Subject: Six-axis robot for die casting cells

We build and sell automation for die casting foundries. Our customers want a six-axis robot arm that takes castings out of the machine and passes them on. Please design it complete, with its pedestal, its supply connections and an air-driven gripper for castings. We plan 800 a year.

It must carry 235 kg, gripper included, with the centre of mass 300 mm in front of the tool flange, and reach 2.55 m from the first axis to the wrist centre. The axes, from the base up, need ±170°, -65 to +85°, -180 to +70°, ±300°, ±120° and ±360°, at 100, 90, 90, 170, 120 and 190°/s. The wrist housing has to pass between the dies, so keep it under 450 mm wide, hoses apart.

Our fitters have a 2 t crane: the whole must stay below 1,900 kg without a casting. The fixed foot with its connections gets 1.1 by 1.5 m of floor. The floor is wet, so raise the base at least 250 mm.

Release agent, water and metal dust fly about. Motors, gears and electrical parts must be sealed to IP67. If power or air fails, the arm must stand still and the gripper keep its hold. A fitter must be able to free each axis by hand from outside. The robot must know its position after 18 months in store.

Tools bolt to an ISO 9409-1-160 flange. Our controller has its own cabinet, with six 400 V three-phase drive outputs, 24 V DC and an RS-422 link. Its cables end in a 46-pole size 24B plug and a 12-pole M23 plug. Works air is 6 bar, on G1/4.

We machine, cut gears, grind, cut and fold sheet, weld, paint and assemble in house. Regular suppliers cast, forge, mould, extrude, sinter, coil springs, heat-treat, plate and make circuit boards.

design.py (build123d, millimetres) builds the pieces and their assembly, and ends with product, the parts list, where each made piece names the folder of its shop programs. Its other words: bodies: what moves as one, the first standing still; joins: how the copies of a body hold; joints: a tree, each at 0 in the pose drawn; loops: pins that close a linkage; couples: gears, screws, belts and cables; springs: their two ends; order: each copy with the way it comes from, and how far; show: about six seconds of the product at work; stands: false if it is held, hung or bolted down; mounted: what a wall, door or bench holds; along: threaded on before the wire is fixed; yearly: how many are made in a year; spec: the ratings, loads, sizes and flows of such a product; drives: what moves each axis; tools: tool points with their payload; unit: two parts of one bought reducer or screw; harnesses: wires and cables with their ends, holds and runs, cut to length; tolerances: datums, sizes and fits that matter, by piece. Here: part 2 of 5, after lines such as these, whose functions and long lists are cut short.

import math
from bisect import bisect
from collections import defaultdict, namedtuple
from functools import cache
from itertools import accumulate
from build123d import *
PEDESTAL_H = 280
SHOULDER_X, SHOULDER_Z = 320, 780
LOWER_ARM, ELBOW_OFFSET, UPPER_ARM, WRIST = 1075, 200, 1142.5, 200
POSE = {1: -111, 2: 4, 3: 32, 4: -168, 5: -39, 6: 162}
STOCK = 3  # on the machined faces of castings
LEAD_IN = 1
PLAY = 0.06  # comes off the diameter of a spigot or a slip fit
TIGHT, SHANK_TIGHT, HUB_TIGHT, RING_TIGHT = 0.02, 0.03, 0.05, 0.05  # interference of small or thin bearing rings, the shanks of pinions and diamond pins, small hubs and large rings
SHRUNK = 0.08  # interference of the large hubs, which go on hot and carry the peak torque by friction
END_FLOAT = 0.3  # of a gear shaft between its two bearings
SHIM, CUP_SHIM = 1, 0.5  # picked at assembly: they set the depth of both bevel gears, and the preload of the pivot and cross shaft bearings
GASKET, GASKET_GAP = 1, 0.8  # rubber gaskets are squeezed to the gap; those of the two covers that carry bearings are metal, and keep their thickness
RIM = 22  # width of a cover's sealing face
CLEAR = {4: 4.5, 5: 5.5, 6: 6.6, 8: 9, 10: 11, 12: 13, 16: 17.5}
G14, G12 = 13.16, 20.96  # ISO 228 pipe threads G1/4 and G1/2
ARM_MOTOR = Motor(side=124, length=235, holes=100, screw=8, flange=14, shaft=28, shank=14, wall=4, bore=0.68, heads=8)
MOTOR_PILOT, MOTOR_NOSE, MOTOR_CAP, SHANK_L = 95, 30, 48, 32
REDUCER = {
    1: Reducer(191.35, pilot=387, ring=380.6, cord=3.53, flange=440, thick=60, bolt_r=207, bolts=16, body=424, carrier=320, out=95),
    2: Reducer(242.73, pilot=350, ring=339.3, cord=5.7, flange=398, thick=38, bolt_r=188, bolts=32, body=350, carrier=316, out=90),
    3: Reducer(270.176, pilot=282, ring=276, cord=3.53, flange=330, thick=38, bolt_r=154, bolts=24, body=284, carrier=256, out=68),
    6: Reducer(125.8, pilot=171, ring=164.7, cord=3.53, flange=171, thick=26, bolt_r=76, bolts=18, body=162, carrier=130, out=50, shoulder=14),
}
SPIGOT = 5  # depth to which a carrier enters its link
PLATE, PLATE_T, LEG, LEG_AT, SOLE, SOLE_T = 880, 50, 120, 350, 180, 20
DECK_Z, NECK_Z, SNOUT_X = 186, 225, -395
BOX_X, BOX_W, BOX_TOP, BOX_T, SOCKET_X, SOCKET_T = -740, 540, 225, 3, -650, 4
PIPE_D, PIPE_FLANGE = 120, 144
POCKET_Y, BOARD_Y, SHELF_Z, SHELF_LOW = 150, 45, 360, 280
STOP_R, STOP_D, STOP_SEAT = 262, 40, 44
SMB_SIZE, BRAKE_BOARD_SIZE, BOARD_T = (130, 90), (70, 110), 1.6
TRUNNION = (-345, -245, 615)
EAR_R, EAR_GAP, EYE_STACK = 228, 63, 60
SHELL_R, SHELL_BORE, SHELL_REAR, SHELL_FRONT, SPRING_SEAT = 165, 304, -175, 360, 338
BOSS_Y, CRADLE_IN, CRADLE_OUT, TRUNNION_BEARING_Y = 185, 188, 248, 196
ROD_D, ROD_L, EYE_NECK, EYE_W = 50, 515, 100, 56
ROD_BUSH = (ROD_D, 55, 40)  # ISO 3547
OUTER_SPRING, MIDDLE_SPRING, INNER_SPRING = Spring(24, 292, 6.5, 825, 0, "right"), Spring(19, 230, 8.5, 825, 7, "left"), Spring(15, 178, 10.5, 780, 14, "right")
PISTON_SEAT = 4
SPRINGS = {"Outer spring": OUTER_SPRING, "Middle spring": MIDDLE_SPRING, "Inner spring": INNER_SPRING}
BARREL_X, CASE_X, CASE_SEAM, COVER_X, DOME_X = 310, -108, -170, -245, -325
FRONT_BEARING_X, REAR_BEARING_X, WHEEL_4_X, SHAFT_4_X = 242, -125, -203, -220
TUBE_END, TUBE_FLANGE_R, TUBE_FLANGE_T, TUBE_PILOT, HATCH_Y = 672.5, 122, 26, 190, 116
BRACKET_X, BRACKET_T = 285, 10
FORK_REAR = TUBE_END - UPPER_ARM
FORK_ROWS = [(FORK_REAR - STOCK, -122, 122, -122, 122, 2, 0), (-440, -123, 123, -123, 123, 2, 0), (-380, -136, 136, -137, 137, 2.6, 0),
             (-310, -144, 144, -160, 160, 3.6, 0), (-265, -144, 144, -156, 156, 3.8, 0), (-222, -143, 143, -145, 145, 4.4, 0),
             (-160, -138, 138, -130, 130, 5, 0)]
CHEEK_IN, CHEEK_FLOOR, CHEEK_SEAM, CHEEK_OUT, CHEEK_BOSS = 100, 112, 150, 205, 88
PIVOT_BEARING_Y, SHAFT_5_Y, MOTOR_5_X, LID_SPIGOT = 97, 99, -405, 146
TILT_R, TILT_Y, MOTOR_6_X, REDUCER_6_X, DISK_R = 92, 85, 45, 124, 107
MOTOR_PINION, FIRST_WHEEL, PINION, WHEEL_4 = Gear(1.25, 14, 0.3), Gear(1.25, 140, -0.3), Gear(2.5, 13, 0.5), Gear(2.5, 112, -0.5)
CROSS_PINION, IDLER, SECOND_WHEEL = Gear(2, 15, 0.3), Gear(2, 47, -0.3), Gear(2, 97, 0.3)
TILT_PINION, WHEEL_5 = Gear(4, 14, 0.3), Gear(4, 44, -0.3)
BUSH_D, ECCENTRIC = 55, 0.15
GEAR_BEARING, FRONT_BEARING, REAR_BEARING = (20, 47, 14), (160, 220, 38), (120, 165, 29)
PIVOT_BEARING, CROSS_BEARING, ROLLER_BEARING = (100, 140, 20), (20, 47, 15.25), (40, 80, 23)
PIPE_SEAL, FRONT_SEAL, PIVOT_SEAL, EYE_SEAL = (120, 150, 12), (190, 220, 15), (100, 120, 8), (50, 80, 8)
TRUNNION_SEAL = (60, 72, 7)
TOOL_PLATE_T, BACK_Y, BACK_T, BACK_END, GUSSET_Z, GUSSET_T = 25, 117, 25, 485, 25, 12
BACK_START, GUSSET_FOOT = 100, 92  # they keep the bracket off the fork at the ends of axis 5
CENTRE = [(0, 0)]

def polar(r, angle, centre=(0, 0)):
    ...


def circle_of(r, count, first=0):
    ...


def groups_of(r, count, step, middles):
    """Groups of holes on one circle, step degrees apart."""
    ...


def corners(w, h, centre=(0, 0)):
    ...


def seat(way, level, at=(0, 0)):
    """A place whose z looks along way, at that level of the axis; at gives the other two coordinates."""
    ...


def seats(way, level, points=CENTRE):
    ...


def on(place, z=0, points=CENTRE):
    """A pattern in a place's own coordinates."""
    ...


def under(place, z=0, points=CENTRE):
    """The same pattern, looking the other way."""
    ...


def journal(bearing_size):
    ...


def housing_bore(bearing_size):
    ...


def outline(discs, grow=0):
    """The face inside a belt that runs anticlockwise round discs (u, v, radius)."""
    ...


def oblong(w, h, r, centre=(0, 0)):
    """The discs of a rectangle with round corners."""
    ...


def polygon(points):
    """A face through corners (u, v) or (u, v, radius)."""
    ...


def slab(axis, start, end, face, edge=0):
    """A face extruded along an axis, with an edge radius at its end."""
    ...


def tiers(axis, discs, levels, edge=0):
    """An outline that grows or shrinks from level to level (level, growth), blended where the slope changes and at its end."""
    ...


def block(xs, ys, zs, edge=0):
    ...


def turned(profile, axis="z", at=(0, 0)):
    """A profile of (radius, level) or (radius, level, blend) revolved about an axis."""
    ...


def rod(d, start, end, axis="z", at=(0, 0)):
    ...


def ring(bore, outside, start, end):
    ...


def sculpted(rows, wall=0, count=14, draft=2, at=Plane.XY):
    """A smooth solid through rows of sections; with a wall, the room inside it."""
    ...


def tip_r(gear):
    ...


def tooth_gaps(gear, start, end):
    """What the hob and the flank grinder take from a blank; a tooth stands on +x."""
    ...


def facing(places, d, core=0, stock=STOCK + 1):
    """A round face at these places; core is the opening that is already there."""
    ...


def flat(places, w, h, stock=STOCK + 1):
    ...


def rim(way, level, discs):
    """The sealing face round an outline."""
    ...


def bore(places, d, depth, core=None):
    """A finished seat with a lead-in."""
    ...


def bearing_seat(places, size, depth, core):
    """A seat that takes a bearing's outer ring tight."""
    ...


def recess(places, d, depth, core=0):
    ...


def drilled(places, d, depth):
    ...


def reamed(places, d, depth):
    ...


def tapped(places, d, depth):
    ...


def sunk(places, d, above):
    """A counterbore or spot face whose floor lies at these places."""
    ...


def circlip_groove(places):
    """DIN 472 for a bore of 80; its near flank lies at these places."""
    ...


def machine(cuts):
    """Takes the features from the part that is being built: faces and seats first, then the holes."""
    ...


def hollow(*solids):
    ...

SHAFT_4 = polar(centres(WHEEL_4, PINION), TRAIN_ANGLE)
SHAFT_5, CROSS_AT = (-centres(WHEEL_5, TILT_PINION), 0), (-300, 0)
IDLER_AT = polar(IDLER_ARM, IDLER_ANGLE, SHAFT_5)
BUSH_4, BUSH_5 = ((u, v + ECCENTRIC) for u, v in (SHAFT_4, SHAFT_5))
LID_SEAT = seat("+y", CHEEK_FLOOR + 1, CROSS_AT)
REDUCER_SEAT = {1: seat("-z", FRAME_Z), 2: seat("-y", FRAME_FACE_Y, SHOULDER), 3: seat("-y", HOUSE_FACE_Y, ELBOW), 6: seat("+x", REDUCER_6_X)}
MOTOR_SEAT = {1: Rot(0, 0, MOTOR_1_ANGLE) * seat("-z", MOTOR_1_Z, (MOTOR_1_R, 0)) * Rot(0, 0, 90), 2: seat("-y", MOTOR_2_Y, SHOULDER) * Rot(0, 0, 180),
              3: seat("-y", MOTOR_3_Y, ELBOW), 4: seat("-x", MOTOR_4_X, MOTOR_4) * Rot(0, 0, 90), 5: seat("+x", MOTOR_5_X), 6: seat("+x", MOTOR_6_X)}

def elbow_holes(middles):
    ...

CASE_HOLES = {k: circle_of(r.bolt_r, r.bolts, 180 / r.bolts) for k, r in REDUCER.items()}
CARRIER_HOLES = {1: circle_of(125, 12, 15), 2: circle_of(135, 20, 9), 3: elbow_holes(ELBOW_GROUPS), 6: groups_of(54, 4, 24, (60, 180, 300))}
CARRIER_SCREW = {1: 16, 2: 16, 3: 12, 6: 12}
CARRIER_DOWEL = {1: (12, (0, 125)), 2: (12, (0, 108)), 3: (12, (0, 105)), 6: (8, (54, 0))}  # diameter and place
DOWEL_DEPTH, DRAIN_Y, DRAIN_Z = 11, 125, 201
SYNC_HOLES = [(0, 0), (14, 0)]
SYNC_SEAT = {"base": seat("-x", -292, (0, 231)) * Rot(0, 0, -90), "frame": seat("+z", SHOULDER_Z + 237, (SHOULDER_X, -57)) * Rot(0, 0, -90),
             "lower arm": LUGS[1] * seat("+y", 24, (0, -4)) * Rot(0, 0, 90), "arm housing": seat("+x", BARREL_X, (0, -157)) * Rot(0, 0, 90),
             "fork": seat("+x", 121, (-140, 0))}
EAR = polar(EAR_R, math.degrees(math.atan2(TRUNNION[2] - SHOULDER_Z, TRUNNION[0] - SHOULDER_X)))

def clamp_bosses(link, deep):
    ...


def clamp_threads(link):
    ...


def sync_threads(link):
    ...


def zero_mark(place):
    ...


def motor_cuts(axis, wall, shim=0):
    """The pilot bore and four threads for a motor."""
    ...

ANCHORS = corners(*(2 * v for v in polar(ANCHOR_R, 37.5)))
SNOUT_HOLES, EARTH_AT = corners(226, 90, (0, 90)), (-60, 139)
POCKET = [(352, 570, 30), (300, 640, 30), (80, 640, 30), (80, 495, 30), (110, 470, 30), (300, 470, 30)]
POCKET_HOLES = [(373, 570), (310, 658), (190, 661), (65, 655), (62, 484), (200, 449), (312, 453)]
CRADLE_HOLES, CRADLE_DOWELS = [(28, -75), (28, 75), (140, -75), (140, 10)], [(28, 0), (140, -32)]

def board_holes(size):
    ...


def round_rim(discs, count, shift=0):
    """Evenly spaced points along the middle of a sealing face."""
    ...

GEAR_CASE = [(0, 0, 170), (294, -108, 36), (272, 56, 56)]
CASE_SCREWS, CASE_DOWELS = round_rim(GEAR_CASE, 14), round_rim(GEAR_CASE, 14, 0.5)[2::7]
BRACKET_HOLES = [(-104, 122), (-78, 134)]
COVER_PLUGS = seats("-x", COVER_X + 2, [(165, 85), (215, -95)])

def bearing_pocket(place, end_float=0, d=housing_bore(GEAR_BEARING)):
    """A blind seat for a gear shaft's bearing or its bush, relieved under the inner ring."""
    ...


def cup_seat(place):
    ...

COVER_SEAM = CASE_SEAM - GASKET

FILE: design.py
@cache
def rear_cover_casting():
    with BuildPart() as casting:
        add(tiers("x", GEAR_CASE, [(COVER_SEAM + STOCK, 0), (-222, -2), (COVER_X, -20)], 10))
        add(turned([(0, -235), (134, -235), (128, -282, 30), (86, DOME_X - STOCK, 6), (0, DOME_X - STOCK)], "x"))
        hollow(tiers("x", GEAR_CASE, [(-160, -RIM), (COVER_X + 12, -RIM - 3)], 8),
               turned([(0, -220), (122, -220), (117, -278, 24), (84, DOME_X + 14, 6), (54, DOME_X + 14), (53, -340), (0, -340)], "x"))
        add(turned([(0, -240), (41, -240), (38, SHAFT_4_X + 14 + STOCK), (0, SHAFT_4_X + 14 + STOCK)], "x", SHAFT_4))
        add(clamp_bosses("rear cover", 14))
        hollow(rod(BUSH_D - 2 * STOCK - 1, SHAFT_4_X + STOCK, -180, "x", SHAFT_4))
    return casting.part


REAR_COVER_CUTS = [
    rim("+x", COVER_SEAM, GEAR_CASE),
    *bearing_pocket(seat("+x", SHAFT_4_X + 14, BUSH_4), END_FLOAT, BUSH_D),
    reamed(seats("+x", COVER_SEAM, CASE_DOWELS), 8, 13),
    drilled(seats("+x", COVER_SEAM, CASE_SCREWS), CLEAR[8], 37),
    facing(seats("-x", DOME_X), 190, 100),
    bore(seats("-x", DOME_X), PIVOT_SEAL[1], PIVOT_SEAL[2] + 1, 102),
    sunk(seats("-x", CASE_SEAM - 36, CASE_SCREWS), 16, 40),
    sunk(COVER_PLUGS, 30, 3),
    tapped(COVER_PLUGS, G12, 15),
    clamp_threads("rear cover"),
]


def make_rear_cover():
    with BuildPart() as cover:
        add(rear_cover_casting())
        machine(REAR_COVER_CUTS)
    return cover.part


TUBE_BORE, TUBE_NUT = 76, 105  # M105 x 2: through the hub of the wheel, while that is still hot, the nut sets the preload of the two taper bearings
TUBE_THREAD_X, WHEEL_SEAT_R = WHEEL_4_X - 22, (110 + SHRUNK) / 2
TUBE_FLANGE_X = TUBE_END - TUBE_FLANGE_T
REAR_R, FRONT_R = journal(REAR_BEARING) / 2, journal(FRONT_BEARING) / 2
TUBE_SEATS = [(49, DOME_X), (50, DOME_X + 2), (50, TUBE_THREAD_X), (TUBE_NUT / 2, TUBE_THREAD_X + 2.5), (TUBE_NUT / 2, WHEEL_4_X + 6),
              (54, WHEEL_4_X + 6), (WHEEL_SEAT_R, WHEEL_4_X + 7), (WHEEL_SEAT_R, REAR_BEARING_X + 2),
              (59, REAR_BEARING_X + 2), (REAR_R, REAR_BEARING_X + 3), (REAR_R, -80), (64, -70), (64, 200), (79, 236), (FRONT_R, 240),
              (FRONT_R, FRONT_BEARING_X + FRONT_BEARING[2]), (94, FRONT_BEARING_X + FRONT_BEARING[2]), (95, 283), (95, BARREL_X + 3)]
TUBE_PILOT_PROFILE = [(TUBE_PILOT / 2 - PLAY - cut, TUBE_END + x) for cut, x in ((0, 0), (0, 5), (LEAD_IN, 6))]
WRIST_HOLES, WRIST_DOWEL = groups_of(110, 3, 13, (47, 133, 227, 313)), [(0, 110)]
HATCH, HATCH_AT = (290, 88), (478, 0)
HATCH_HOLES = [(HATCH_AT[0] + u, v) for u in (-125, 0, 125) for v in (-35, 35)]
TUBE_KEY = (28, 10, 63)  # DIN 6885-3, the low form for hollow shafts: width, height, length
TUBE_KEY_SEAT = seat("+y", 55, (-160, 0))


@cache
def tube_shaft_casting():
    with BuildPart() as casting:
        add(turned([(0, DOME_X - STOCK), (54, DOME_X - STOCK), (56, -215), (64, -130), (67, -80), (67, 196), (84, 234), (84, 276), (99, 277), (99, BARREL_X),
                    (108, BARREL_X), (108, 410, 40), (98, 445, 40), (98, TUBE_FLANGE_X, 2.5), (TUBE_FLANGE_R, TUBE_FLANGE_X),
                    (TUBE_FLANGE_R, TUBE_END + 6 + STOCK), (0, TUBE_END + 6 + STOCK)], "x"))
        add(slab("y", 60, HATCH_Y + STOCK, outline(oblong(*HATCH, 18, HATCH_AT))))
        hollow(turned([(0, -340), (TUBE_BORE / 2, -340), (TUBE_BORE / 2, -90), (50, -50), (50, 200), (66, 250), (66, 295), (87, 345), (87, 700), (0, 700)], "x"),
               slab("y", 40, 130, outline(oblong(HATCH[0] - 36, 52, 12, HATCH_AT))))
        add(clamp_bosses("tube", 78))
    return casting.part


TUBE_SHAFT_CUTS = [
    flat(seats("+y", HATCH_Y, [HATCH_AT]), HATCH[0] + 6, HATCH[1] + 6),
    tapped(seats("+y", HATCH_Y, HATCH_HOLES), 6, 12),
    drilled(seats("+x", TUBE_END, WRIST_HOLES), CLEAR[12], TUBE_FLANGE_T + 1),
    clamp_threads("tube"), reamed(seats("+x", TUBE_END, WRIST_DOWEL), 8, DOWEL_DEPTH), zero_mark(seat("-z", -108, (BARREL_X + 10, 0))),
]


def keyway(key):
    """The pocket for a key, under a place on the shaft's surface."""
    w, h, length = key
    return slab("z", -0.6 * h, 2, outline([((length - w) / 2, 0, w / 2), ((w - length) / 2, 0, w / 2)]))


def make_tube_shaft():
    with BuildPart() as tube:
        add(tube_shaft_casting())
        hollow(turned([(0, -340), (0, DOME_X), *TUBE_SEATS, (115, BARREL_X + 3), (115, -340)], "x"),
               turned([(130, TUBE_END), *TUBE_PILOT_PROFILE, (0, TUBE_END + 6), (0, 700), (130, 700)], "x"), TUBE_KEY_SEAT * keyway(TUBE_KEY))
        machine(TUBE_SHAFT_CUTS)
    return tube.part


# ---------------------------------------------------------------- Wrist

CHEEK = [(0, 0, 116), (-275, 82, 58), (-360, 46, 54), (-360, -46, 54), (-275, -82, 58)]
GEAR_COVER_SCREWS, GEAR_COVER_DOWELS = round_rim(CHEEK, 26), round_rim(CHEEK, 26, 0.5)[3::13]
CABLE_COVER_SCREWS = [(52, 91), (-150, 118), (-345, 99), (-345, -99), (-150, -118), (52, -91)]
LID_HOLES = circle_of(81, 4, 45)
PAD_SEAT, PAD_HOLES = seat("+y", -CHEEK_BOSS - 2), [(-108, 40), (-108, -40)]
FORK_PLUG = seat("+z", 158, (-300, 0))
COVER_Y, CABLE_COVER_Y = CHEEK_SEAM + GASKET, CHEEK_SEAM + GASKET_GAP
COVER_BEARING_Y = SHAFT_5_Y + 84


@cache
def fork_casting():
    with BuildPart() as casting:
        add(sculpted(FORK_ROWS, draft=1))
        hollow(tiers("z", oblong(212, 2 * CHEEK_IN + 6, 42, (-100, 0)), [(-190, 44), (-114, 0), (114, 0), (190, 44)], 20))  # the arch between the cheeks
        for side in (1, -1):
            add(tiers("y", CHEEK, [(side * (CHEEK_SEAM + STOCK), 0), (side * CHEEK_IN, -2)], 12))
            add(turned([(0, side * 105), (88, side * 105), (78, side * CHEEK_BOSS, 4), (0, side * CHEEK_BOSS)], "y"))
        add(slab("y", -105, -CHEEK_BOSS - 2, outline(oblong(90, 124, 20, (-111, 0))), 3))  # the damper's seat
        add(slab("z", -36, 36, polygon([(-466, 90), (-400, 90), (-400, 149), (-418, 149, 12), (-466, 119)])))  # cable duct
        add([block((-215, -200), (-36, 36), (-42, 42), 4), turned([(0, 95), (15, 95), (14, 128, 4), (0, 128)], "x", (124, 0)), FORK_PLUG * rod(42, -20, STOCK)])
        add([SYNC_SEAT["fork"] * block((-9, 26), (-15, 15), (-14, 0), 2), Rot(0, 27, 0) * slab("x", 104, 119, outline(oblong(22, 32, 7, (128, 0))), 2)])
        # Gear room, motor room, the two cheeks and the duct
        hollow(block((-388, -220), (-98, 98), (-112, 112), 30), block((-350, -236), (-70, 70), (-136, 136), 26),
               rod(176, -490, MOTOR_5_X + SHIM - STOCK, "x"), rod(MOTOR_PILOT - 2 * STOCK, -420, -370, "x"))
        hollow(*(slab("y", side * 170, side * CHEEK_FLOOR, outline(CHEEK, -RIM), 3) for side in (1, -1)), rod(PIVOT_SEAL[1] - 2 * STOCK, -130, 130, "y"))
        add([seat(way, 0) * ring(PIVOT_SEAL[1] - 2 * STOCK, 164, 105, PIVOT_BEARING_Y + PIVOT_BEARING[2] + STOCK) for way in ("+y", "-y")])
        add([rod(68, -105, -CHEEK_SEAM - STOCK, "y", IDLER_AT), rod(176, 105, CHEEK_FLOOR + 1 + STOCK, "y", CROSS_AT)])
        add([*(place * rod(20, 0, 20) for place in on(seat("+y", 90, CROSS_AT), 0, LID_HOLES)),  # these bosses keep the threads blind to the oil
             *(place * rod(22, 10, 26) for place in on(MOTOR_SEAT[5], 0, corners(ARM_MOTOR.holes, ARM_MOTOR.holes)))])
        hollow(rod(LID_SPIGOT - 2 * STOCK, 60, 130, "y", CROSS_AT), rod(40, -130, -80, "y", CROSS_AT),
               slab("z", -22, 22, polygon([(-458, 60), (-413, 60), (-413, 96, 16), (-398, 114), (-385, 114), (-385, 141), (-414, 141, 16), (-458, 106, 16)])))
    return casting.part


def pivot_seat(way):
    place = seat(way, 0) * Pos(0, 0, PIVOT_BEARING_Y + PIVOT_BEARING[2])
    return [facing([place], 170, 108), bearing_seat([place], PIVOT_BEARING, PIVOT_BEARING[2], 110), bore(on(place, -PIVOT_BEARING[2]), PIVOT_SEAL[1], 11)]


FORK_CUTS = [
    rim("+y", CHEEK_SEAM, CHEEK), *pivot_seat("+y"),
    facing([LID_SEAT], 180, 134), bore([LID_SEAT], LID_SPIGOT, 40), tapped(on(LID_SEAT, 0, LID_HOLES), 6, 10),
    drilled(seats("+y", CHEEK_FLOOR, PAD_HOLES), 12, 16),  # for the tap and the driver of the damper's screws
    tapped(seats("+y", CHEEK_SEAM, CABLE_COVER_SCREWS), 8, 18),
    rim("-y", -CHEEK_SEAM, CHEEK), *pivot_seat("-y"),
    bore(seats("-y", -CHEEK_FLOOR, [BUSH_5]), BUSH_D, CHEEK_FLOOR - SHAFT_5_Y, 0),
    facing(seats("-y", -CHEEK_FLOOR, [BUSH_5]), 62, stock=6),
    recess(seats("-y", -SHAFT_5_Y, [BUSH_5]), 41, 1),
    *bearing_pocket(seat("-y", -CHEEK_SEAM, IDLER_AT)),
    tapped(seats("-y", -CHEEK_SEAM, GEAR_COVER_SCREWS), 8, 18),
    reamed(seats("-y", -CHEEK_SEAM, GEAR_COVER_DOWELS), 8, 12),
    tapped(seats("+y", -CHEEK_BOSS - 2, PAD_HOLES), 6, 12),
    facing(seats("-x", FORK_REAR), 252, 170),
    bore(seats("-x", FORK_REAR), TUBE_PILOT, 8, 172),
    facing(under(MOTOR_SEAT[5], SHIM), 172, 84),
    *motor_cuts(5, 17, SHIM),
    tapped(seats("-x", FORK_REAR, WRIST_HOLES), 12, 28),
    facing([FORK_PLUG], 46), tapped([FORK_PLUG], G12, 26),
    reamed(seats("-x", FORK_REAR, WRIST_DOWEL), 8, DOWEL_DEPTH), sync_threads("fork"),
]


def make_wrist_fork():
    with BuildPart() as fork:
        add(fork_casting())
        machine(FORK_CUTS)
    return fork.part


@cache
def gear_cover_casting():
    with BuildPart() as casting:
        add(tiers("y", CHEEK, [(STOCK - COVER_Y, 0), (-171, -1), (-CHEEK_OUT, -36)], 6))
        hollow(tiers("y", CHEEK, [(-140, -RIM), (-COVER_BEARING_Y - 1, -RIM - 1.5), (9 - CHEEK_OUT, -42)], 4))
        add([turned([(0, -200), (40, -200), (38, STOCK - COVER_BEARING_Y), (0, STOCK - COVER_BEARING_Y)], "y", SHAFT_5),
             tiers("y", [(*IDLER_AT, 34), (*CROSS_AT, 34)], [(-200, 2), (STOCK - COVER_BEARING_Y, 0)])])
        hollow(*(turned([(0, -170), (20.5, -170), (19, -194, 3), (0, -194)], "y", p) for p in (SHAFT_5, IDLER_AT, CROSS_AT)))
    return casting.part


TWIN_BOSS = tuple((a + b) / 2 for a, b in zip(IDLER_AT, CROSS_AT))
JACK_HOLES = GEAR_COVER_SCREWS[3::13]  # two of the screw holes are tapped M10, to jack the cover off its dowels
GEAR_COVER_CUTS = [
    rim("+y", -COVER_Y, CHEEK),
    facing(seats("+y", -COVER_BEARING_Y, [TWIN_BOSS, CROSS_AT]), 80),
    *bearing_pocket(seat("+y", -COVER_BEARING_Y, BUSH_5), END_FLOAT, BUSH_D), *bearing_pocket(seat("+y", -COVER_BEARING_Y, IDLER_AT), END_FLOAT),
    cup_seat(seat("+y", -COVER_BEARING_Y, CROSS_AT)),
    drilled(seats("+y", -COVER_Y, [p for p in GEAR_COVER_SCREWS if p not in JACK_HOLES]), CLEAR[8], 16), tapped(seats("+y", -COVER_Y, JACK_HOLES), 10, 19),
    reamed(seats("+y", -COVER_Y, GEAR_COVER_DOWELS), 8, 13),
    sunk(seats("-y", -CHEEK_SEAM - 16, GEAR_COVER_SCREWS), 18, 28),
]


def make_gear_cover():
    with BuildPart() as cover:
        add(gear_cover_casting())
        machine(GEAR_COVER_CUTS)
    return cover.part


@cache
def cable_cover_casting():
    with BuildPart() as casting:
        add(tiers("y", CHEEK, [(CABLE_COVER_Y - STOCK, 0), (174, -2), (CHEEK_OUT - 3, -38)], 14))
        hollow(tiers("y", CHEEK, [(140, 2 - RIM), (176, -RIM), (CHEEK_OUT - 10, -42)], 6))
    return casting.part


CABLE_COVER_CUTS = [
    rim("-y", CABLE_COVER_Y, CHEEK),
    drilled(seats("-y", CABLE_COVER_Y, CABLE_COVER_SCREWS), CLEAR[8], 16),
    sunk(seats("+y", CHEEK_SEAM + 16, CABLE_COVER_SCREWS), 14, 28),
]


def make_cable_cover():
    with BuildPart() as cover:
        add(cable_cover_casting())
        machine(CABLE_COVER_CUTS)
    return cover.part


WHEEL_5_HOLES, PIVOT_HOLES = circle_of(37.5, 12, 15), circle_of(40, 6)
HUB_L = PIVOT_BEARING_Y + PIVOT_BEARING[2] - TILT_Y  # the hubs' shoulders preload the two pivot bearings back to back against the fork
TILT_PLUGS = [seat("+z", TILT_R - 2, (94, 0)), seat("-z", 2 - TILT_R, (94, 0))]
TILT_FRONT = REDUCER_6_X + REDUCER[6].thick - 4
ZERO_PLATE_SEAT, ZERO_PLATE_HOLES = seat("-z", -TILT_R, (128, 48)), [(0, -18), (0, 18)]


@cache
def tilt_housing_casting():
    with BuildPart() as casting:
        add(turned([(0, -2), (TILT_R - 4, -2, 2), (TILT_R, 80, 60), (TILT_R, TILT_FRONT + STOCK), (0, TILT_FRONT + STOCK)], "x"))
        add(slab("y", -TILT_Y - STOCK, TILT_Y + STOCK, outline([(0, 0, 58), (50, 0, 30)])))
        add(block((66, 100), (-72, -40), (-76, -50), 3))  # calibration boss
        add([block((112, 144), (10, 86), (-TILT_R, -25), 5), *(place * rod(30, -12, STOCK) for place in TILT_PLUGS)])
        hollow(slab("x", -70, MOTOR_6_X - STOCK, outline(oblong(122, 122, 12))), slab("z", -110, 110, outline([(-22, 0, 56), (-90, 0, 56)])),
               turned([(0, 30), (MOTOR_PILOT / 2 - STOCK, 30), (MOTOR_PILOT / 2 - STOCK, 72), (65, 72, 6), (65, 160), (0, 160)], "x"))
    return casting.part


TILT_HOUSING_CUTS = [
    facing(seats("+x", TILT_FRONT), 192, 124),
    bore(seats("+x", TILT_FRONT), REDUCER[6].pilot, TILT_FRONT - REDUCER_6_X, 126),
    recess(on(REDUCER_SEAT[6]), 136, 26, 126),
    tapped(on(REDUCER_SEAT[6], 0, CASE_HOLES[6]), 8, 17),
    flat(under(MOTOR_SEAT[6]), 119, 119),
    *motor_cuts(6, 12),
    facing(seats("+y", TILT_Y) + seats("-y", -TILT_Y), 180, stock=8),
    bore(seats("+y", TILT_Y), 62, 26, 0), tapped(on(seat("+y", TILT_Y), 0, PIVOT_HOLES), 8, 18),
    bore(seats("-y", -TILT_Y), 44, 7, 0), tapped(on(seat("-y", -TILT_Y), 0, WHEEL_5_HOLES), 12, 21),
    facing(TILT_PLUGS, 34), tapped(TILT_PLUGS, G14, 28),
    tapped(on(ZERO_PLATE_SEAT, 0, ZERO_PLATE_HOLES), 4, 9), tapped(seats("-z", -TILT_R, [(66, 18)]), 10, 14),
    zero_mark(seat("-y", -TILT_R, (129, 0))),
]


def make_tilt_housing():
    with BuildPart() as housing:
        add(tilt_housing_casting())
        machine(TILT_HOUSING_CUTS)
    return housing.part


# ---------------------------------------------------------------- Balancer castings, from the middle of the trunnions

SHELL_FLANGE = [(*polar(132, middle + side), 62) for middle in (90, 210, 330) for side in (-22, 0, 22)]
SHELL_SCREWS = groups_of(176, 3, 19, (90, 210, 330))
SLEEVE_HOLES = circle_of(58, 4, 45)
CRADLE_FOOT = SHELF_Z - TRUNNION[2]
CRADLE_NIPPLES = seats("+z", 63, [(0, side * (TRUNNION_BEARING_Y + ROLLER_BEARING[2] / 2)) for side in (1, -1)])  # over the bearings' grease grooves


@cache
def balancer_shell_casting():
    with BuildPart() as casting:
        add(turned([(0, SHELL_REAR), (SHELL_R, SHELL_REAR), (SHELL_R, SHELL_FRONT - 16, 14), (130, SHELL_FRONT - 2, 20), (76, SHELL_FRONT - 2),
                    (74, SHELL_FRONT + STOCK), (0, SHELL_FRONT + STOCK)], "x"))
        add(slab("x", SHELL_REAR - STOCK, SHELL_REAR + 42, outline(SHELL_FLANGE), 10))
        add([turned([(0, side * 140), (62, side * 140), (48, side * (BOSS_Y + STOCK)), (0, side * (BOSS_Y + STOCK))], "y") for side in (1, -1)])
        add(slab("y", -9, 9, polygon([(75, 158), (165, 158), (142, 198, 14), (98, 198, 14)])))  # lifting lug
        hollow(turned([(0, -200), (SHELL_BORE / 2, -200), (SHELL_BORE / 2, SPRING_SEAT, 6), (42, SPRING_SEAT), (42, 380), (0, 380)], "x"), rod(20, -12, 12, "y", (120, 180)))
    return casting.part


SHELL_BOSSES = seats("+y", BOSS_Y) + seats("-y", -BOSS_Y)
BALANCER_SHELL_CUTS = [
    facing(seats("-x", SHELL_REAR), 396, 298), tapped(seats("-x", SHELL_REAR, SHELL_SCREWS), 12, 23),
    facing(seats("+x", SHELL_FRONT), 158, 78), bore(seats("+x", SHELL_FRONT), 90, 23), tapped(seats("+x", SHELL_FRONT, SLEEVE_HOLES), 8, 14),
    facing(SHELL_BOSSES, 106), bore(SHELL_BOSSES, 66, 8, 0), tapped([p * Pos(0, 0, -8) for p in SHELL_BOSSES], 16, 30),
]


def make_balancer_shell():
    with BuildPart() as shell:
        add(balancer_shell_casting())
        machine(BALANCER_SHELL_CUTS)
    return shell.part


@cache
def cradle_casting():
    low, out = CRADLE_FOOT - STOCK, CRADLE_OUT + STOCK
    half = [(130, low), (out - 6, -110, 60), (out - 6, 80), (CRADLE_IN, 80), (CRADLE_IN, -90, 50), (108, CRADLE_FOOT + 40, 24)]
    with BuildPart() as casting:
        add(slab("y", -out, out, outline([(0, 0, 62), (20, -262, 14), (84, -262, 14)])))
        add(slab("x", -80, 120, polygon(half + [(-p[0], *p[1:]) for p in half[::-1]])), mode=Mode.INTERSECT)
        add(slab("z", low, CRADLE_FOOT + 43, outline([(28, 75, 26), (28, -75, 26), (140, -75, 26), (140, 10, 26)]), 6))
        add([rod(106, side * 230, side * out, "y") for side in (1, -1)])
        add([place * rod(22, -12, STOCK) for place in CRADLE_NIPPLES])
        hollow(rod(TRUNNION_SEAL[1] - 2 * STOCK, -260, 260, "y"))
    return casting.part


CRADLE_EYES = seats("+y", CRADLE_OUT) + seats("-y", -CRADLE_OUT)
CRADLE_CUTS = [
    flat(seats("-z", CRADLE_FOOT, [(84, 0)]), 180, 284),
    drilled(seats("-z", CRADLE_FOOT, CRADLE_HOLES), CLEAR[16], 44),
    reamed(seats("-z", CRADLE_FOOT, CRADLE_DOWELS), 16, 22),
    sunk(seats("+z", CRADLE_FOOT + 30, CRADLE_HOLES), 28, 15),
    facing(CRADLE_EYES, 112, 62), bearing_seat(CRADLE_EYES, ROLLER_BEARING, CRADLE_OUT - TRUNNION_BEARING_Y, 64),
    bore([p * Pos(0, 0, TRUNNION_BEARING_Y - CRADLE_OUT) for p in CRADLE_EYES], TRUNNION_SEAL[1], TRUNNION_BEARING_Y - CRADLE_IN + 1, 64),
    sunk(CRADLE_NIPPLES, 28, STOCK + 1), tapped(CRADLE_NIPPLES, 6, 8), drilled([p * Pos(0, 0, -10) for p in CRADLE_NIPPLES], 4, 15),
    circlip_groove([p * Pos(0, 0, TRUNNION_BEARING_Y + ROLLER_BEARING[2] + 2.65 - CRADLE_OUT) for p in CRADLE_EYES]),
]


def make_cradle():
    with BuildPart() as cradle:
        add(cradle_casting())
        machine(CRADLE_CUTS)
    return cradle.part


# ---------------------------------------------------------------- Gears and their shafts

def steps(*lands):
    """The profile of a solid shaft from (diameter, from, to), its ends chamfered."""
    points = [p for d, start, end in lands for p in ((d / 2, start), (d / 2, end))]
    (r0, z0), (r1, z1) = points[0], points[-1]
    return [(0, z0), (r0 - 0.8, z0), (r0, z0 + 0.8), *points[1:-1], (r1, z1 - 0.8), (r1 - 0.8, z1), (0, z1)]


def bore_through(d, start, end):
    """Closes a profile from its end back to its start along a chamfered bore."""
    return [(d / 2 + 0.8, end), (d / 2, end - 0.8), (d / 2, start + 0.8), (d / 2 + 0.8, start)]


# Flank and root stress at the rated torque, in MPa: tube wheel 1,150 and 270, tilt wheel 1,370 and 350, second wheel's train 1,270 and 310.
GEAR_KEY, WHEEL_KEY = (8, 7, 22), (12, 8, 22)  # DIN 6885
JOURNAL, PIVOT_R, TRUNNION_R = journal(GEAR_BEARING), journal(PIVOT_BEARING) / 2, journal(ROLLER_BEARING) / 2
PINION_KEY_SEAT, CROSS_KEY_SEAT, TILT_KEY_SEAT = (seat("+x", r, (0, z)) * Rot(0, 0, 90) for r, z in ((12.5, 77.5), (12.5, 50), (20, 71)))
PINION_TEETH, TILT_TEETH, IDLER_TEETH, CROSS_TEETH, MOTOR_TEETH = (17, 65), (19, 59), (21, 46), (267, 292), (MOTOR_NOSE, 54)
FIRST_WHEEL_TEETH, SECOND_WHEEL_TEETH, WHEEL_4_TEETH, WHEEL_5_TEETH = (2, 22), (0, 24), (0, 46), (HUB_L + 2, 71)
FIRST_WHEEL_HUB, SECOND_WHEEL_HUB, WHEEL_4_HUB = (25, 25), (40, 24), (110, REAR_BEARING_X - WHEEL_4_X)  # bore, length
PINION_SPAN, TILT_SPAN, IDLER_SPAN, CROSS_SPAN = 90, COVER_BEARING_Y - SHAFT_5_Y, 47, 293  # from a shaft's end to its far journal
WHEEL_5_FLOOR = 42


def gear_shaft(*lands):
    """These lands between two journals."""
    return steps((JOURNAL, 0, lands[0][1]), *lands, (JOURNAL, lands[-1][2], lands[-1][2] + GEAR_BEARING[2]))


PINION_SHAFT_PROFILE = gear_shaft((26, 14, 17), (2 * tip_r(PINION), *PINION_TEETH), (25, 65, PINION_SPAN))
TILT_PINION_PROFILE = gear_shaft((28, 14, 19), (2 * tip_r(TILT_PINION), *TILT_TEETH), (40, 59, 83), (28, 83, TILT_SPAN))
IDLER_PROFILE = gear_shaft((26, 14, 21), (2 * tip_r(IDLER), *IDLER_TEETH), (26, 46, IDLER_SPAN))
CROSS_SHAFT_PROFILE = gear_shaft((25, 14, 74), (30, 74, 240), (25, 240, 267), (2 * tip_r(CROSS_PINION), *CROSS_TEETH), (25, 292, CROSS_SPAN))
MOTOR_PINION_PROFILE = steps((ARM_MOTOR.shank + SHANK_TIGHT, MOTOR_NOSE - SHANK_L + 1, MOTOR_NOSE), (2 * tip_r(MOTOR_PINION), *MOTOR_TEETH))
FIRST_WHEEL_PROFILE = [(18, 0), (18, 2), *((tip_r(FIRST_WHEEL), z) for z in FIRST_WHEEL_TEETH), (18, 22), (18, 25), *bore_through(25 - HUB_TIGHT, 0, 25)]
SECOND_WHEEL_PROFILE = [*((tip_r(SECOND_WHEEL), z) for z in SECOND_WHEEL_TEETH), *bore_through(SECOND_WHEEL_HUB[0] - SHRUNK, *SECOND_WHEEL_TEETH)]
WHEEL_4_PROFILE = [*((tip_r(WHEEL_4), z) for z in WHEEL_4_TEETH), (66, WHEEL_4_TEETH[1]), (66, WHEEL_4_HUB[1]), *bore_through(WHEEL_4_HUB[0], 0, WHEEL_4_HUB[1])]
WHEEL_5_PROFILE = [(0, -6), (21, -6), (22 - PLAY / 2, -5), (22 - PLAY / 2, 0), (49, 0), (PIVOT_R, 2), (PIVOT_R, HUB_L), (57, HUB_L), (57, WHEEL_5_TEETH[0]),
                   *((tip_r(WHEEL_5), z) for z in WHEEL_5_TEETH), (0, WHEEL_5_TEETH[1])]
WHEEL_5_CUTS = [bore(seats("+z", WHEEL_5_TEETH[1]), 95, WHEEL_5_TEETH[1] - WHEEL_5_FLOOR, 0),
                drilled(seats("+z", WHEEL_5_FLOOR, WHEEL_5_HOLES), CLEAR[12], WHEEL_5_FLOOR + 1)]
BUSH_R, BUSH_BORE = (BUSH_D + HUB_TIGHT) / 2, housing_bore(GEAR_BEARING)
BUSH_PROFILE = [(BUSH_R - 0.5, 0), (BUSH_R, 0.5), (BUSH_R, 13.5), (BUSH_R - 0.5, 14), *bore_through(BUSH_BORE - 0.5, 0, 14)]


def keyway_top(hub, key):
    return hub[0] / 2 + 0.4 * key[1] + 0.3

def make_gear(profile, gear, teeth, key_seat=None, hub=None, key=GEAR_KEY, cuts=()):
    with BuildPart() as part:
        add(turned(profile))
        machine(cuts)
        if key_seat is not None:
            hollow(key_seat * keyway(key))
        if hub:
            hollow(block((0, keyway_top(hub, key)), (-key[0] / 2, key[0] / 2), (0, hub[1])))
        hollow(tooth_gaps(gear, *teeth))
    return part.part


def make_pinion_shaft():
    return make_gear(PINION_SHAFT_PROFILE, PINION, PINION_TEETH, PINION_KEY_SEAT)


def make_tilt_pinion():
    return make_gear(TILT_PINION_PROFILE, TILT_PINION, TILT_TEETH, TILT_KEY_SEAT, key=WHEEL_KEY)


def make_second_wheel():
    return make_gear(SECOND_WHEEL_PROFILE, SECOND_WHEEL, SECOND_WHEEL_TEETH, hub=SECOND_WHEEL_HUB, key=WHEEL_KEY)


def make_eccentric_bush():
    with BuildPart() as bush:
        add(turned(BUSH_PROFILE))
        hollow(rod(BUSH_BORE, 0, GEAR_BEARING[2], at=(0, -ECCENTRIC)))
    return bush.part


def make_idler():
    return make_gear(IDLER_PROFILE, IDLER, IDLER_TEETH)


def make_cross_shaft():
    return make_gear(CROSS_SHAFT_PROFILE, CROSS_PINION, CROSS_TEETH, CROSS_KEY_SEAT)


def make_motor_pinion():
    return make_gear(MOTOR_PINION_PROFILE, MOTOR_PINION, MOTOR_TEETH)


def make_first_wheel():
    return make_gear(FIRST_WHEEL_PROFILE, FIRST_WHEEL, FIRST_WHEEL_TEETH, hub=FIRST_WHEEL_HUB)


def make_tube_wheel():
    return make_gear(WHEEL_4_PROFILE, WHEEL_4, WHEEL_4_TEETH, hub=WHEEL_4_HUB, key=TUBE_KEY)


def make_tilt_wheel():
    return make_gear(WHEEL_5_PROFILE, WHEEL_5, WHEEL_5_TEETH, cuts=WHEEL_5_CUTS)


# ---------------------------------------------------------------- Turned pieces

PIPE_LAND_R = PIPE_D / 2 + 2.95
CABLE_PIPE_PROFILE = [(PIPE_FLANGE / 2 - 0.2, -6), (PIPE_FLANGE / 2 - 0.2, 0), (PIPE_LAND_R, 0), (PIPE_LAND_R, 6), (60.6, 6), (60.6, 10), (PIPE_LAND_R, 10),
                      (PIPE_LAND_R, 14), (PIPE_D / 2, 20), (PIPE_D / 2, 194), (PIPE_D / 2 - 1, 197), (53, 197), (53, -6)]
STOP_PIN_R, STOP_PIN_L = (STOP_D - PLAY) / 2, STOP_SEAT + 68  # the shank takes the blow in its seat; the stud only keeps it there
STOP_PIN_PROFILE = [(0, -STOP_PIN_L), (STOP_PIN_R - 1, -STOP_PIN_L), (STOP_PIN_R, 1 - STOP_PIN_L), (STOP_PIN_R, -1), (STOP_PIN_R - 1, 0),
                    (6.5, 0), (6.5, 4), (8, 4), (8, 20.5), (6.5, 22), (0, 22)]
STOP_PIN_CUTS = [drilled(seats("+x", STOP_D / 2, [(0, 30 - STOP_PIN_L)]), 8, STOP_D + 1)]
CABLE_PIVOT_PROFILE = [(30, -6), (31 - PLAY / 2, -5), (31 - PLAY / 2, 0), (49, 0), (PIVOT_R, 1), (PIVOT_R, HUB_L + SHIM), (58, HUB_L + SHIM), (58, 39),
                       (57, 40), (30, 40), (26, 34), (26, -5), (27, -6)]
CABLE_POST_ANGLE, CABLE_POST_L, CLIP_REACH = 30, 30, 15
CABLE_POST_SEAT = seat("+z", 40, polar(42, CABLE_POST_ANGLE))
CABLE_PIVOT_CUTS = [drilled(seats("+z", 40, PIVOT_HOLES), CLEAR[8], 41), tapped([CABLE_POST_SEAT], 6, 10)]
LID_R = (LID_SPIGOT - PLAY) / 2
BEARING_LID_PROFILE = [(0, -17), (LID_R - 1, -17), (LID_R, -15), (LID_R, -10), (70.5, -10), (70.5, -6), (LID_R, -6), (LID_R, 0), (88, 0), (88, 7), (87, 8), (0, 8)]
BEARING_LID_CUTS = [cup_seat(seat("-z", -17)), drilled(seats("-z", 0, LID_HOLES), CLEAR[6], 9),
                    tapped([LID_SEAT.inverse() * p for p in clamp_threads("fork").places], 6, 14)]

# ISO 9409-1-160-11-M12. The heads of the carrier's screws lie below the floor of the centring recess
FLANGE_HOLES, RECESS_D, RECESS_DEPTH = circle_of(80, 12), 100, 8
DISK_T, DISK_SINK = WRIST - REDUCER_6_X - REDUCER[6].out + SPIGOT, RECESS_DEPTH + CARRIER_SCREW[6]
TURNING_DISK_PROFILE = [(0, -DISK_T), (78, -DISK_T), (DISK_R, -17), (DISK_R, -1), (DISK_R - 1, 0), (0, 0)]
TURNING_DISK_CUTS = [bore(seats("-z", -DISK_T), REDUCER[6].carrier, SPIGOT, 0), bore(seats("+z", 0), RECESS_D, RECESS_DEPTH, 0),
                     sunk(seats("+z", -DISK_SINK, CARRIER_HOLES[6]), 20, DISK_SINK),
                     drilled(seats("+z", -DISK_SINK, CARRIER_HOLES[6]), CLEAR[12], 7),
                     tapped(seats("+z", 0, FLANGE_HOLES[1:]), 12, 18), reamed(seats("+z", 0, FLANGE_HOLES[:1]), 12, 14)]
DISK_RIM = seat("+x", DISK_R, (0, -9))
TURNING_DISK_MARKS = [reamed(seats("-z", SPIGOT - DISK_T, [CARRIER_DOWEL[6][1]]), CARRIER_DOWEL[6][0], DOWEL_DEPTH), tapped([Rot(0, 0, 75) * DISK_RIM], 8, 10),
                      zero_mark(Rot(0, 0, math.degrees(math.atan2(-TILT_R, ZERO_PLATE_SEAT.position.Y))) * DISK_RIM)]

# Each spring stands on its ground ends, round a pilot on the piston and another on the spring seat
SPRING_STEPS = [(spring.outer / 2 - spring.wire - 0.5, spring.step + rise) for spring in SPRINGS.values() for rise in (0, MIDDLE_SPRING.step)]
SPRING_SEAT_PROFILE = [*SPRING_STEPS, *bore_through(90, 0, SPRING_STEPS[-1][1])]
PISTON_PROFILE = [(146, -12), (148, -10), (148, PISTON_SEAT), *((r, PISTON_SEAT + z) for r, z in SPRING_STEPS), (71, 30),
                  (ROD_D / 2 + 1, 30), (ROD_D / 2, 29), (ROD_D / 2, 1), (ROD_D / 2 + 1, 0), (33, 0), (33, -12)]
ROD_R = (ROD_D - PLAY) / 2
PULL_ROD_PROFILE = [(0, -12), (31, -12), (32, -11), (32, 0), (ROD_R, 0), (ROD_R, ROD_L - 0.8), (ROD_R - 0.8, ROD_L), (13.5, ROD_L), (13.5, ROD_L + 5),
                    (15, ROD_L + 5), (15, ROD_L + 32), (13, ROD_L + 34), (0, ROD_L + 34)]
PULL_ROD_CUTS = [drilled(seats("-z", -12, circle_of(18, 2)), 8, 10)]  # for a pin spanner
GUIDE_SLEEVE_PROFILE = [(32, -190), (34, -180), (34, -60), (44, -40), (45 - PLAY / 2, -38), (45 - PLAY / 2, 0), (69, 0), (69, 9), (68, 10), (41, 10), (40, 9), (40, -18),
                        (ROD_BUSH[1] / 2 + 1, -18), (ROD_BUSH[1] / 2, -19), (ROD_BUSH[1] / 2, -188), (25.5, -188), (25.5, -190)]
GUIDE_SLEEVE_CUTS = [drilled(seats("+z", 10, SLEEVE_HOLES), CLEAR[8], 11)]
CAP_HOLES = circle_of(76, 4, 15)
END_CAP_PROFILE = [(0, 0), (85, 0), (85, 4), (66, 4), (44, 20), (0, 20)]
END_CAP_CUTS = [recess(seats("-z", 0), 84, 14), drilled(seats("-z", 0, CAP_HOLES), CLEAR[6], 5)]
TRUNNION_PROFILE = [(32, 0), (33 - PLAY / 2, 1), (33 - PLAY / 2, 9), (TRUNNION_SEAL[0] / 2, 9), (TRUNNION_SEAL[0] / 2, 16.5), (29, 18), (26, 18), (26, 19),
                    (TRUNNION_R, 19), (TRUNNION_R, 41), (19, 42), (CLEAR[16] / 2, 42), (CLEAR[16] / 2, 0)]
# The pin's shoulder draws spacers and bearing against the inner ear; its head floats in the outer one.
EYE_PIN_PROFILE = [(18.5, 0), (20 - PLAY / 2, 3), (20 - PLAY / 2, 15 + EYE_STACK), (25, 15 + EYE_STACK), (26 - PLAY / 2, 16 + EYE_STACK), (26 - PLAY / 2, 102), (25, 103),
                   (13, 103), (13, 70), (CLEAR[16] / 2, 70), (CLEAR[16] / 2, 0)]
EYE_SPACER_L = (EYE_STACK - ROLLER_BEARING[2]) / 2
EYE_SPACER_PROFILE = [(24.2, 0), (25, 1.5), (25, EYE_SPACER_L), *bore_through(40, 0, EYE_SPACER_L)]


def make_turned(profile, cuts=()):
    with BuildPart() as part:
        revolve(Plane.XZ * polygon(profile), Axis.Z)
        machine(cuts)
    return part.part


def make_cable_pipe():
    return make_turned(CABLE_PIPE_PROFILE)


def make_stop_pin():
    return make_turned(STOP_PIN_PROFILE, STOP_PIN_CUTS)


def make_cable_pivot():
    return make_turned(CABLE_PIVOT_PROFILE, CABLE_PIVOT_CUTS)


def make_bearing_lid():
    return make_turned(BEARING_LID_PROFILE, BEARING_LID_CUTS)


def make_turning_disk():
    return make_turned(TURNING_DISK_PROFILE, TURNING_DISK_CUTS + TURNING_DISK_MARKS)


def make_piston():
    return make_turned(PISTON_PROFILE)


def make_spring_seat():
    return make_turned(SPRING_SEAT_PROFILE)


def make_pull_rod():
    return make_turned(PULL_ROD_PROFILE, PULL_ROD_CUTS)


def make_guide_sleeve():
    return make_turned(GUIDE_SLEEVE_PROFILE, GUIDE_SLEEVE_CUTS)


def make_end_cap():
    return make_turned(END_CAP_PROFILE, END_CAP_CUTS)


def make_trunnion():
    return make_turned(TRUNNION_PROFILE)


def make_eye_pin():
    return make_turned(EYE_PIN_PROFILE)


def make_eye_spacer():
    return make_turned(EYE_SPACER_PROFILE)


# ---------------------------------------------------------------- Flat pieces: an outline with its cut holes, a thickness, and what is machined afterwards

Flat = namedtuple("Flat", "face thickness cuts", defaults=[()])


def pierced(face, *holes):
    """A face less round holes (diameter, points) and other faces."""
    wires = [w for hole in holes for w in ([Pos(*p) * Wire.make_circle(hole[0] / 2) for p in hole[1]] if isinstance(hole, tuple) else [hole.outer_wire()])]
    return Face(face.outer_wire(), wires)


def gasket(discs, holes):
    return Flat(pierced(outline(discs), outline(discs, 1 - RIM), (CLEAR[8], holes)), GASKET)


# Where a machined face runs out into a casting's skin, the edge is broken by hand and drawn square
PLATE_CHAMFER, EDGE_BREAK = 1, 0.3  # milled on the pedestal's plate; brushed on open sheet edges of pieces too long for the tumbler
PEDESTAL_PLATE = Flat(pierced(outline(oblong(PLATE, PLATE, 20)), (560, CENTRE)), PLATE_T, [tapped(seats("+z", PLATE_T, ANCHORS), 24, PLATE_T + 7)])
PEDESTAL_SOLE = Flat(pierced(outline(oblong(SOLE + 60, SOLE, 14)), (24, [(-92, 0), (92, 0), (0, 0)])), SOLE_T)
BOX_IN, BOX_CEILING = BOX_W / 2 - BOX_T, BOX_TOP - BOX_T
TRANSIT_D, TRANSIT_AT = 44, (0, 94)
BOX_WALL = Flat(pierced(polygon([(-BOX_IN, 0), (BOX_IN, 0), (BOX_IN, BOX_CEILING, 4), (-BOX_IN, BOX_CEILING, 4)]),
                        (TRANSIT_D, [TRANSIT_AT]), (CLEAR[10], SNOUT_HOLES), (CLEAR[6], [EARTH_AT])), BOX_T)
BOX_FLOOR = Flat(polygon([(SOCKET_X, -BOX_IN), (SNOUT_X - BOX_T, -BOX_IN), (SNOUT_X - BOX_T, BOX_IN), (SOCKET_X, BOX_IN)]), BOX_T)
# The socket plate is screwed over a gasket to a frame, which is welded all round into the hood
POWER_AT, SIGNAL_AT, AIR_AT = (0, 90), (120, 90), (-200, 160)
POWER_HOLES, SIGNAL_HOLES = corners(130, 32), corners(32, 32)
BOX_FLOOR_Z, PANEL_AT = 19, (0, 120)
PANEL, PANEL_WINDOW = oblong(524, 194, 6, PANEL_AT), oblong(476, 146, 12, PANEL_AT)
PANEL_HOLES = [(y, PANEL_AT[1] + z) for y in range(-250, 251, 125) for z in (-85, 0, 85) if z or abs(y) == 250]
BOX_FRAME = Flat(pierced(polygon([(-BOX_IN, BOX_FLOOR_Z), (BOX_IN, BOX_FLOOR_Z), (BOX_IN, BOX_CEILING, 4), (-BOX_IN, BOX_CEILING, 4)]), outline(PANEL_WINDOW)), 6,
                 [tapped(seats("+z", 6, PANEL_HOLES), 6, 9)])
PANEL_GASKET = Flat(pierced(outline(PANEL), outline(PANEL_WINDOW), (CLEAR[6], PANEL_HOLES)), GASKET)
SOCKET_PLATE = Flat(pierced(outline(PANEL), outline(oblong(113, 36, 3, POWER_AT)), (27, [SIGNAL_AT]), (13.5, [AIR_AT]), (CLEAR[6], PANEL_HOLES)), SOCKET_T,
                    [tapped(on(seat("-z", 0, POWER_AT), 0, POWER_HOLES) + on(seat("-z", 0, SIGNAL_AT), 0, SIGNAL_HOLES), 4, 6)])
BUTTON_D, BUTTONS = 19, [(x, z) for z in (585, 540) for x in (305, 260, 215)]  # brake release, axes 1 to 6
POCKET_COVER = Flat(pierced(outline(POCKET), (CLEAR[6], POCKET_HOLES), (BUTTON_D + 0.3, BUTTONS)), 3)
POCKET_GASKET = Flat(pierced(outline(POCKET), outline(POCKET, -18), (CLEAR[6], POCKET_HOLES)), GASKET)
CASE_GASKET = gasket(GEAR_CASE, CASE_SCREWS + CASE_DOWELS)
GEAR_GASKET = gasket(CHEEK, GEAR_COVER_SCREWS + GEAR_COVER_DOWELS)
CABLE_GASKET = gasket(CHEEK, CABLE_COVER_SCREWS)
TUBE_COVER = Flat(pierced(outline(oblong(*HATCH, 18, HATCH_AT)), (CLEAR[6], HATCH_HOLES)), 2)
TUBE_GASKET = Flat(pierced(outline(oblong(*HATCH, 18, HATCH_AT)), outline(oblong(HATCH[0] - 36, 52, 12, HATCH_AT)), (CLEAR[6], HATCH_HOLES)), GASKET)
END_COVER = Flat(pierced(outline(SHELL_FLANGE, -2), (CLEAR[12], SHELL_SCREWS), (90, CENTRE)), 10, [tapped(seats("+z", 10, CAP_HOLES), 6, 13)])
END_GASKET = Flat(pierced(outline(SHELL_FLANGE, -2), (CLEAR[12], SHELL_SCREWS), (SHELL_BORE, CENTRE)), GASKET)
ELBOW_WASHER = Flat(pierced(outline([(*p, 12) for p in groups_of(112, 5, 11, [0]) + groups_of(73, 2, 26, [0])[::-1]]), (CLEAR[12], elbow_holes([0]))), 3)
MOTOR_SHIM = Flat(pierced(outline(oblong(ARM_MOTOR.side, ARM_MOTOR.side, 12)), (MOTOR_PILOT + 1, CENTRE),
                          (CLEAR[8], corners(ARM_MOTOR.holes, ARM_MOTOR.holes))), SHIM)
TRUNNION_WASHER = Flat(pierced(Face(Wire.make_circle(26)), (17, CENTRE)), 4)
CABLE_BRACKET = Flat(pierced(polygon([(-60, 126, 6), (-72, 208, 8), (-120, 208, 10), (-135, 200, 20), (-205, 200, 20), (-220, 208, 10), (-256, 208, 12), (-256, 152, 12),
                                      (-220, 152, 10), (-205, 168, 20), (-135, 168, 14), (-120, 104, 8), (-96, 102, 6)]),
                             (CLEAR[10], BRACKET_HOLES)), BRACKET_T,
                     [tapped(seats("+z", BRACKET_T, [tuple(p.position)[1:] for p in clamp_threads("bracket").places]), 6, 13)])
ZERO_PLATE = Flat(pierced(polygon([(-12, -28, 4), (30, -28, 4), (30, -3), (25, 0), (30, 3), (30, 28, 4), (-12, 28, 4)]), (CLEAR[4], ZERO_PLATE_HOLES)), 2)
SYNC_PLATE = Flat(pierced(polygon([(-7, -12, 3), (46, -12, 3), (46, -2), (42, 0), (46, 2), (46, 12, 3), (-7, 12, 3)]), (CLEAR[4], SYNC_HOLES)), 2)
GRIPPER_HOLES = corners(26, 92, (428, 0))
BACK_PLATE = Flat(polygon([(BACK_START, -60, 6), (BACK_END, -60, 6), (BACK_END, 60, 6), (BACK_START, 60, 6)]), BACK_T,
                  [drilled(seats("+z", BACK_T, GRIPPER_HOLES), CLEAR[10], BACK_T + 1)])
ELBOW_FITTING_AT = (310, 81)
GUSSET = Flat(pierced(polygon([(TOOL_PLATE_T, -56), (80, -56, 20), (455, 74, 20), (455, BACK_Y), (BACK_START, BACK_Y), (TOOL_PLATE_T, GUSSET_FOOT)]),
                      (82, [(111, 43)]), (46, [(216, 58)])),
              GUSSET_T, [tapped(seats("+z", GUSSET_T, [ELBOW_FITTING_AT]), G12, GUSSET_T + 4)])


def make_flat(piece, edge_break=0):
    with BuildPart() as part:
        extrude(piece.face, piece.thickness, dir=(0, 0, 1))
        if edge_break:
            chamfer(part.faces().filter_by(Axis.Z).edges(), edge_break)
        machine(piece.cuts)
    return part.part


def make_pedestal_plate():
    return make_flat(PEDESTAL_PLATE, PLATE_CHAMFER)


def make_pedestal_sole():
    return make_flat(PEDESTAL_SOLE)


def make_box_wall():
    return make_flat(BOX_WALL)


def make_box_floor():
    return make_flat(BOX_FLOOR, EDGE_BREAK)


def make_box_frame():
    return make_flat(BOX_FRAME)


def make_panel_gasket():
    return make_flat(PANEL_GASKET)


def make_socket_plate():
    return make_flat(SOCKET_PLATE, EDGE_BREAK)


def make_sync_plate():
    return make_flat(SYNC_PLATE)


def make_pocket_cover():
    return make_flat(POCKET_COVER, EDGE_BREAK)


def make_pocket_gasket():
    return make_flat(POCKET_GASKET)


def make_case_gasket():
    return make_flat(CASE_GASKET)


def make_gear_gasket():
    return make_flat(GEAR_GASKET)


def make_cable_gasket():
    return make_flat(CABLE_GASKET)


def make_tube_cover():
    return make_flat(TUBE_COVER)


def make_tube_gasket():
    return make_flat(TUBE_GASKET)


def make_end_cover():
    return make_flat(END_COVER, EDGE_BREAK)


def make_end_gasket():
    return make_flat(END_GASKET)


def make_elbow_washer():
    return make_flat(ELBOW_WASHER)


def make_motor_shim():
    return make_flat(MOTOR_SHIM)


def make_trunnion_washer():
    return make_flat(TRUNNION_WASHER)


def make_cable_bracket():
    return make_flat(CABLE_BRACKET)


def make_zero_plate():
    return make_flat(ZERO_PLATE)


def make_back_plate():
    return make_flat(BACK_PLATE, EDGE_BREAK)


def make_gusset():
    return make_flat(GUSSET, EDGE_BREAK)


def make_board(size):
    return make_flat(Flat(pierced(polygon(corners(*size)), (4.3, board_holes(size))), BOARD_T))


def make_measurement_board():
    return make_board(SMB_SIZE)


def make_brake_board():
    return make_board(BRAKE_BOARD_SIZE)


# ---------------------------------------------------------------- Sawn, bent, coiled and moulded pieces

LEG_L, LEG_WALL, LEG_R = PEDESTAL_H - PLATE_T - SOLE_T, 10, 20
GUARD_ROD_D, GUARD_ROD_L = 18, 230
HOOD_SIDE = [(SNOUT_X, 0), (-PLATE / 2 - 5, 0), (-PLATE / 2 - 5, -255), (-535, -255), (BOX_X, 15)]
HOOD_HOLES, REGULATOR_AT = [(-674, -222), (-674, 222)], (-545, 98)
REGULATOR_HOLES = [(REGULATOR_AT[0] + u, REGULATOR_AT[1]) for u in (-15, 15)]


def make_pedestal_leg():
    with BuildPart() as leg:
        with BuildSketch():
            RectangleRounded(LEG, LEG, LEG_R)
            RectangleRounded(LEG - 2 * LEG_WALL, LEG - 2 * LEG_WALL, LEG_R - LEG_WALL, mode=Mode.SUBTRACT)
        extrude(amount=LEG_L)
    return leg.part


def make_guard_rod():
    with BuildPart() as guard:
        add(rod(GUARD_ROD_D, 0, GUARD_ROD_L))
    return guard.part


def make_box_hood():
    low, out = -PEDESTAL_H, BOX_W / 2
    with BuildPart() as hood:
        add(slab("x", BOX_X, SNOUT_X, polygon([(-out, low), (-BOX_IN, low), (-BOX_IN, BOX_CEILING, BOX_T), (BOX_IN, BOX_CEILING, BOX_T), (BOX_IN, low),
                                               (out, low), (out, BOX_TOP, 2 * BOX_T), (-out, BOX_TOP, 2 * BOX_T)])))
        add(slab("y", -BOX_W, BOX_W, polygon([*HOOD_SIDE, (BOX_X, 300), (SNOUT_X, 300)])), mode=Mode.INTERSECT)
        cut_faces = hood.faces().filter_by(lambda face: face.area < BOX_T * face.outer_wire().length)
        skin_edges = (hood.faces() - cut_faces).edges()
        chamfer([edge for edge in cut_faces.edges() if edge in skin_edges], EDGE_BREAK)
        hollow(*(rod(CLEAR[8], 200, 240, at=p) for p in HOOD_HOLES), *(rod(CLEAR[6], -280, -260, "y", p) for p in REGULATOR_HOLES))
    return hood.part


def ear_from_trunnions(axis_2):
    return polar(EAR_R, math.degrees(math.atan2(EAR[1], EAR[0])) - axis_2, (SHOULDER_X - TRUNNION[0], SHOULDER_Z - TRUNNION[2]))


EAR_NOW = ear_from_trunnions(POSE[2])
EYE_X = math.hypot(*EAR_NOW)
PISTON_X = EYE_X - EYE_NECK - ROD_L


def fitted_length(spring):
    return round(SPRING_SEAT - PISTON_X - PISTON_SEAT - 2 * spring.step, 2)


def make_ring(bore_d, outside, width):
    with BuildPart() as part:
        add(ring(bore_d, outside, 0, width))
    return part.part


def make_spring(spring):
    # Shear stress 450 MPa upright, 780 at full stroke and 840 when solid (EN 13906-1), in hot-coiled 51CrV4 that is shot peened and preset
    return make_ring(spring.outer - 2 * spring.wire, spring.outer, fitted_length(spring))


def make_outer_spring():
    return make_spring(OUTER_SPRING)


def make_middle_spring():
    return make_spring(MIDDLE_SPRING)


def make_inner_spring():
    return make_spring(INNER_SPRING)


DAMPER_FLOOR = 12
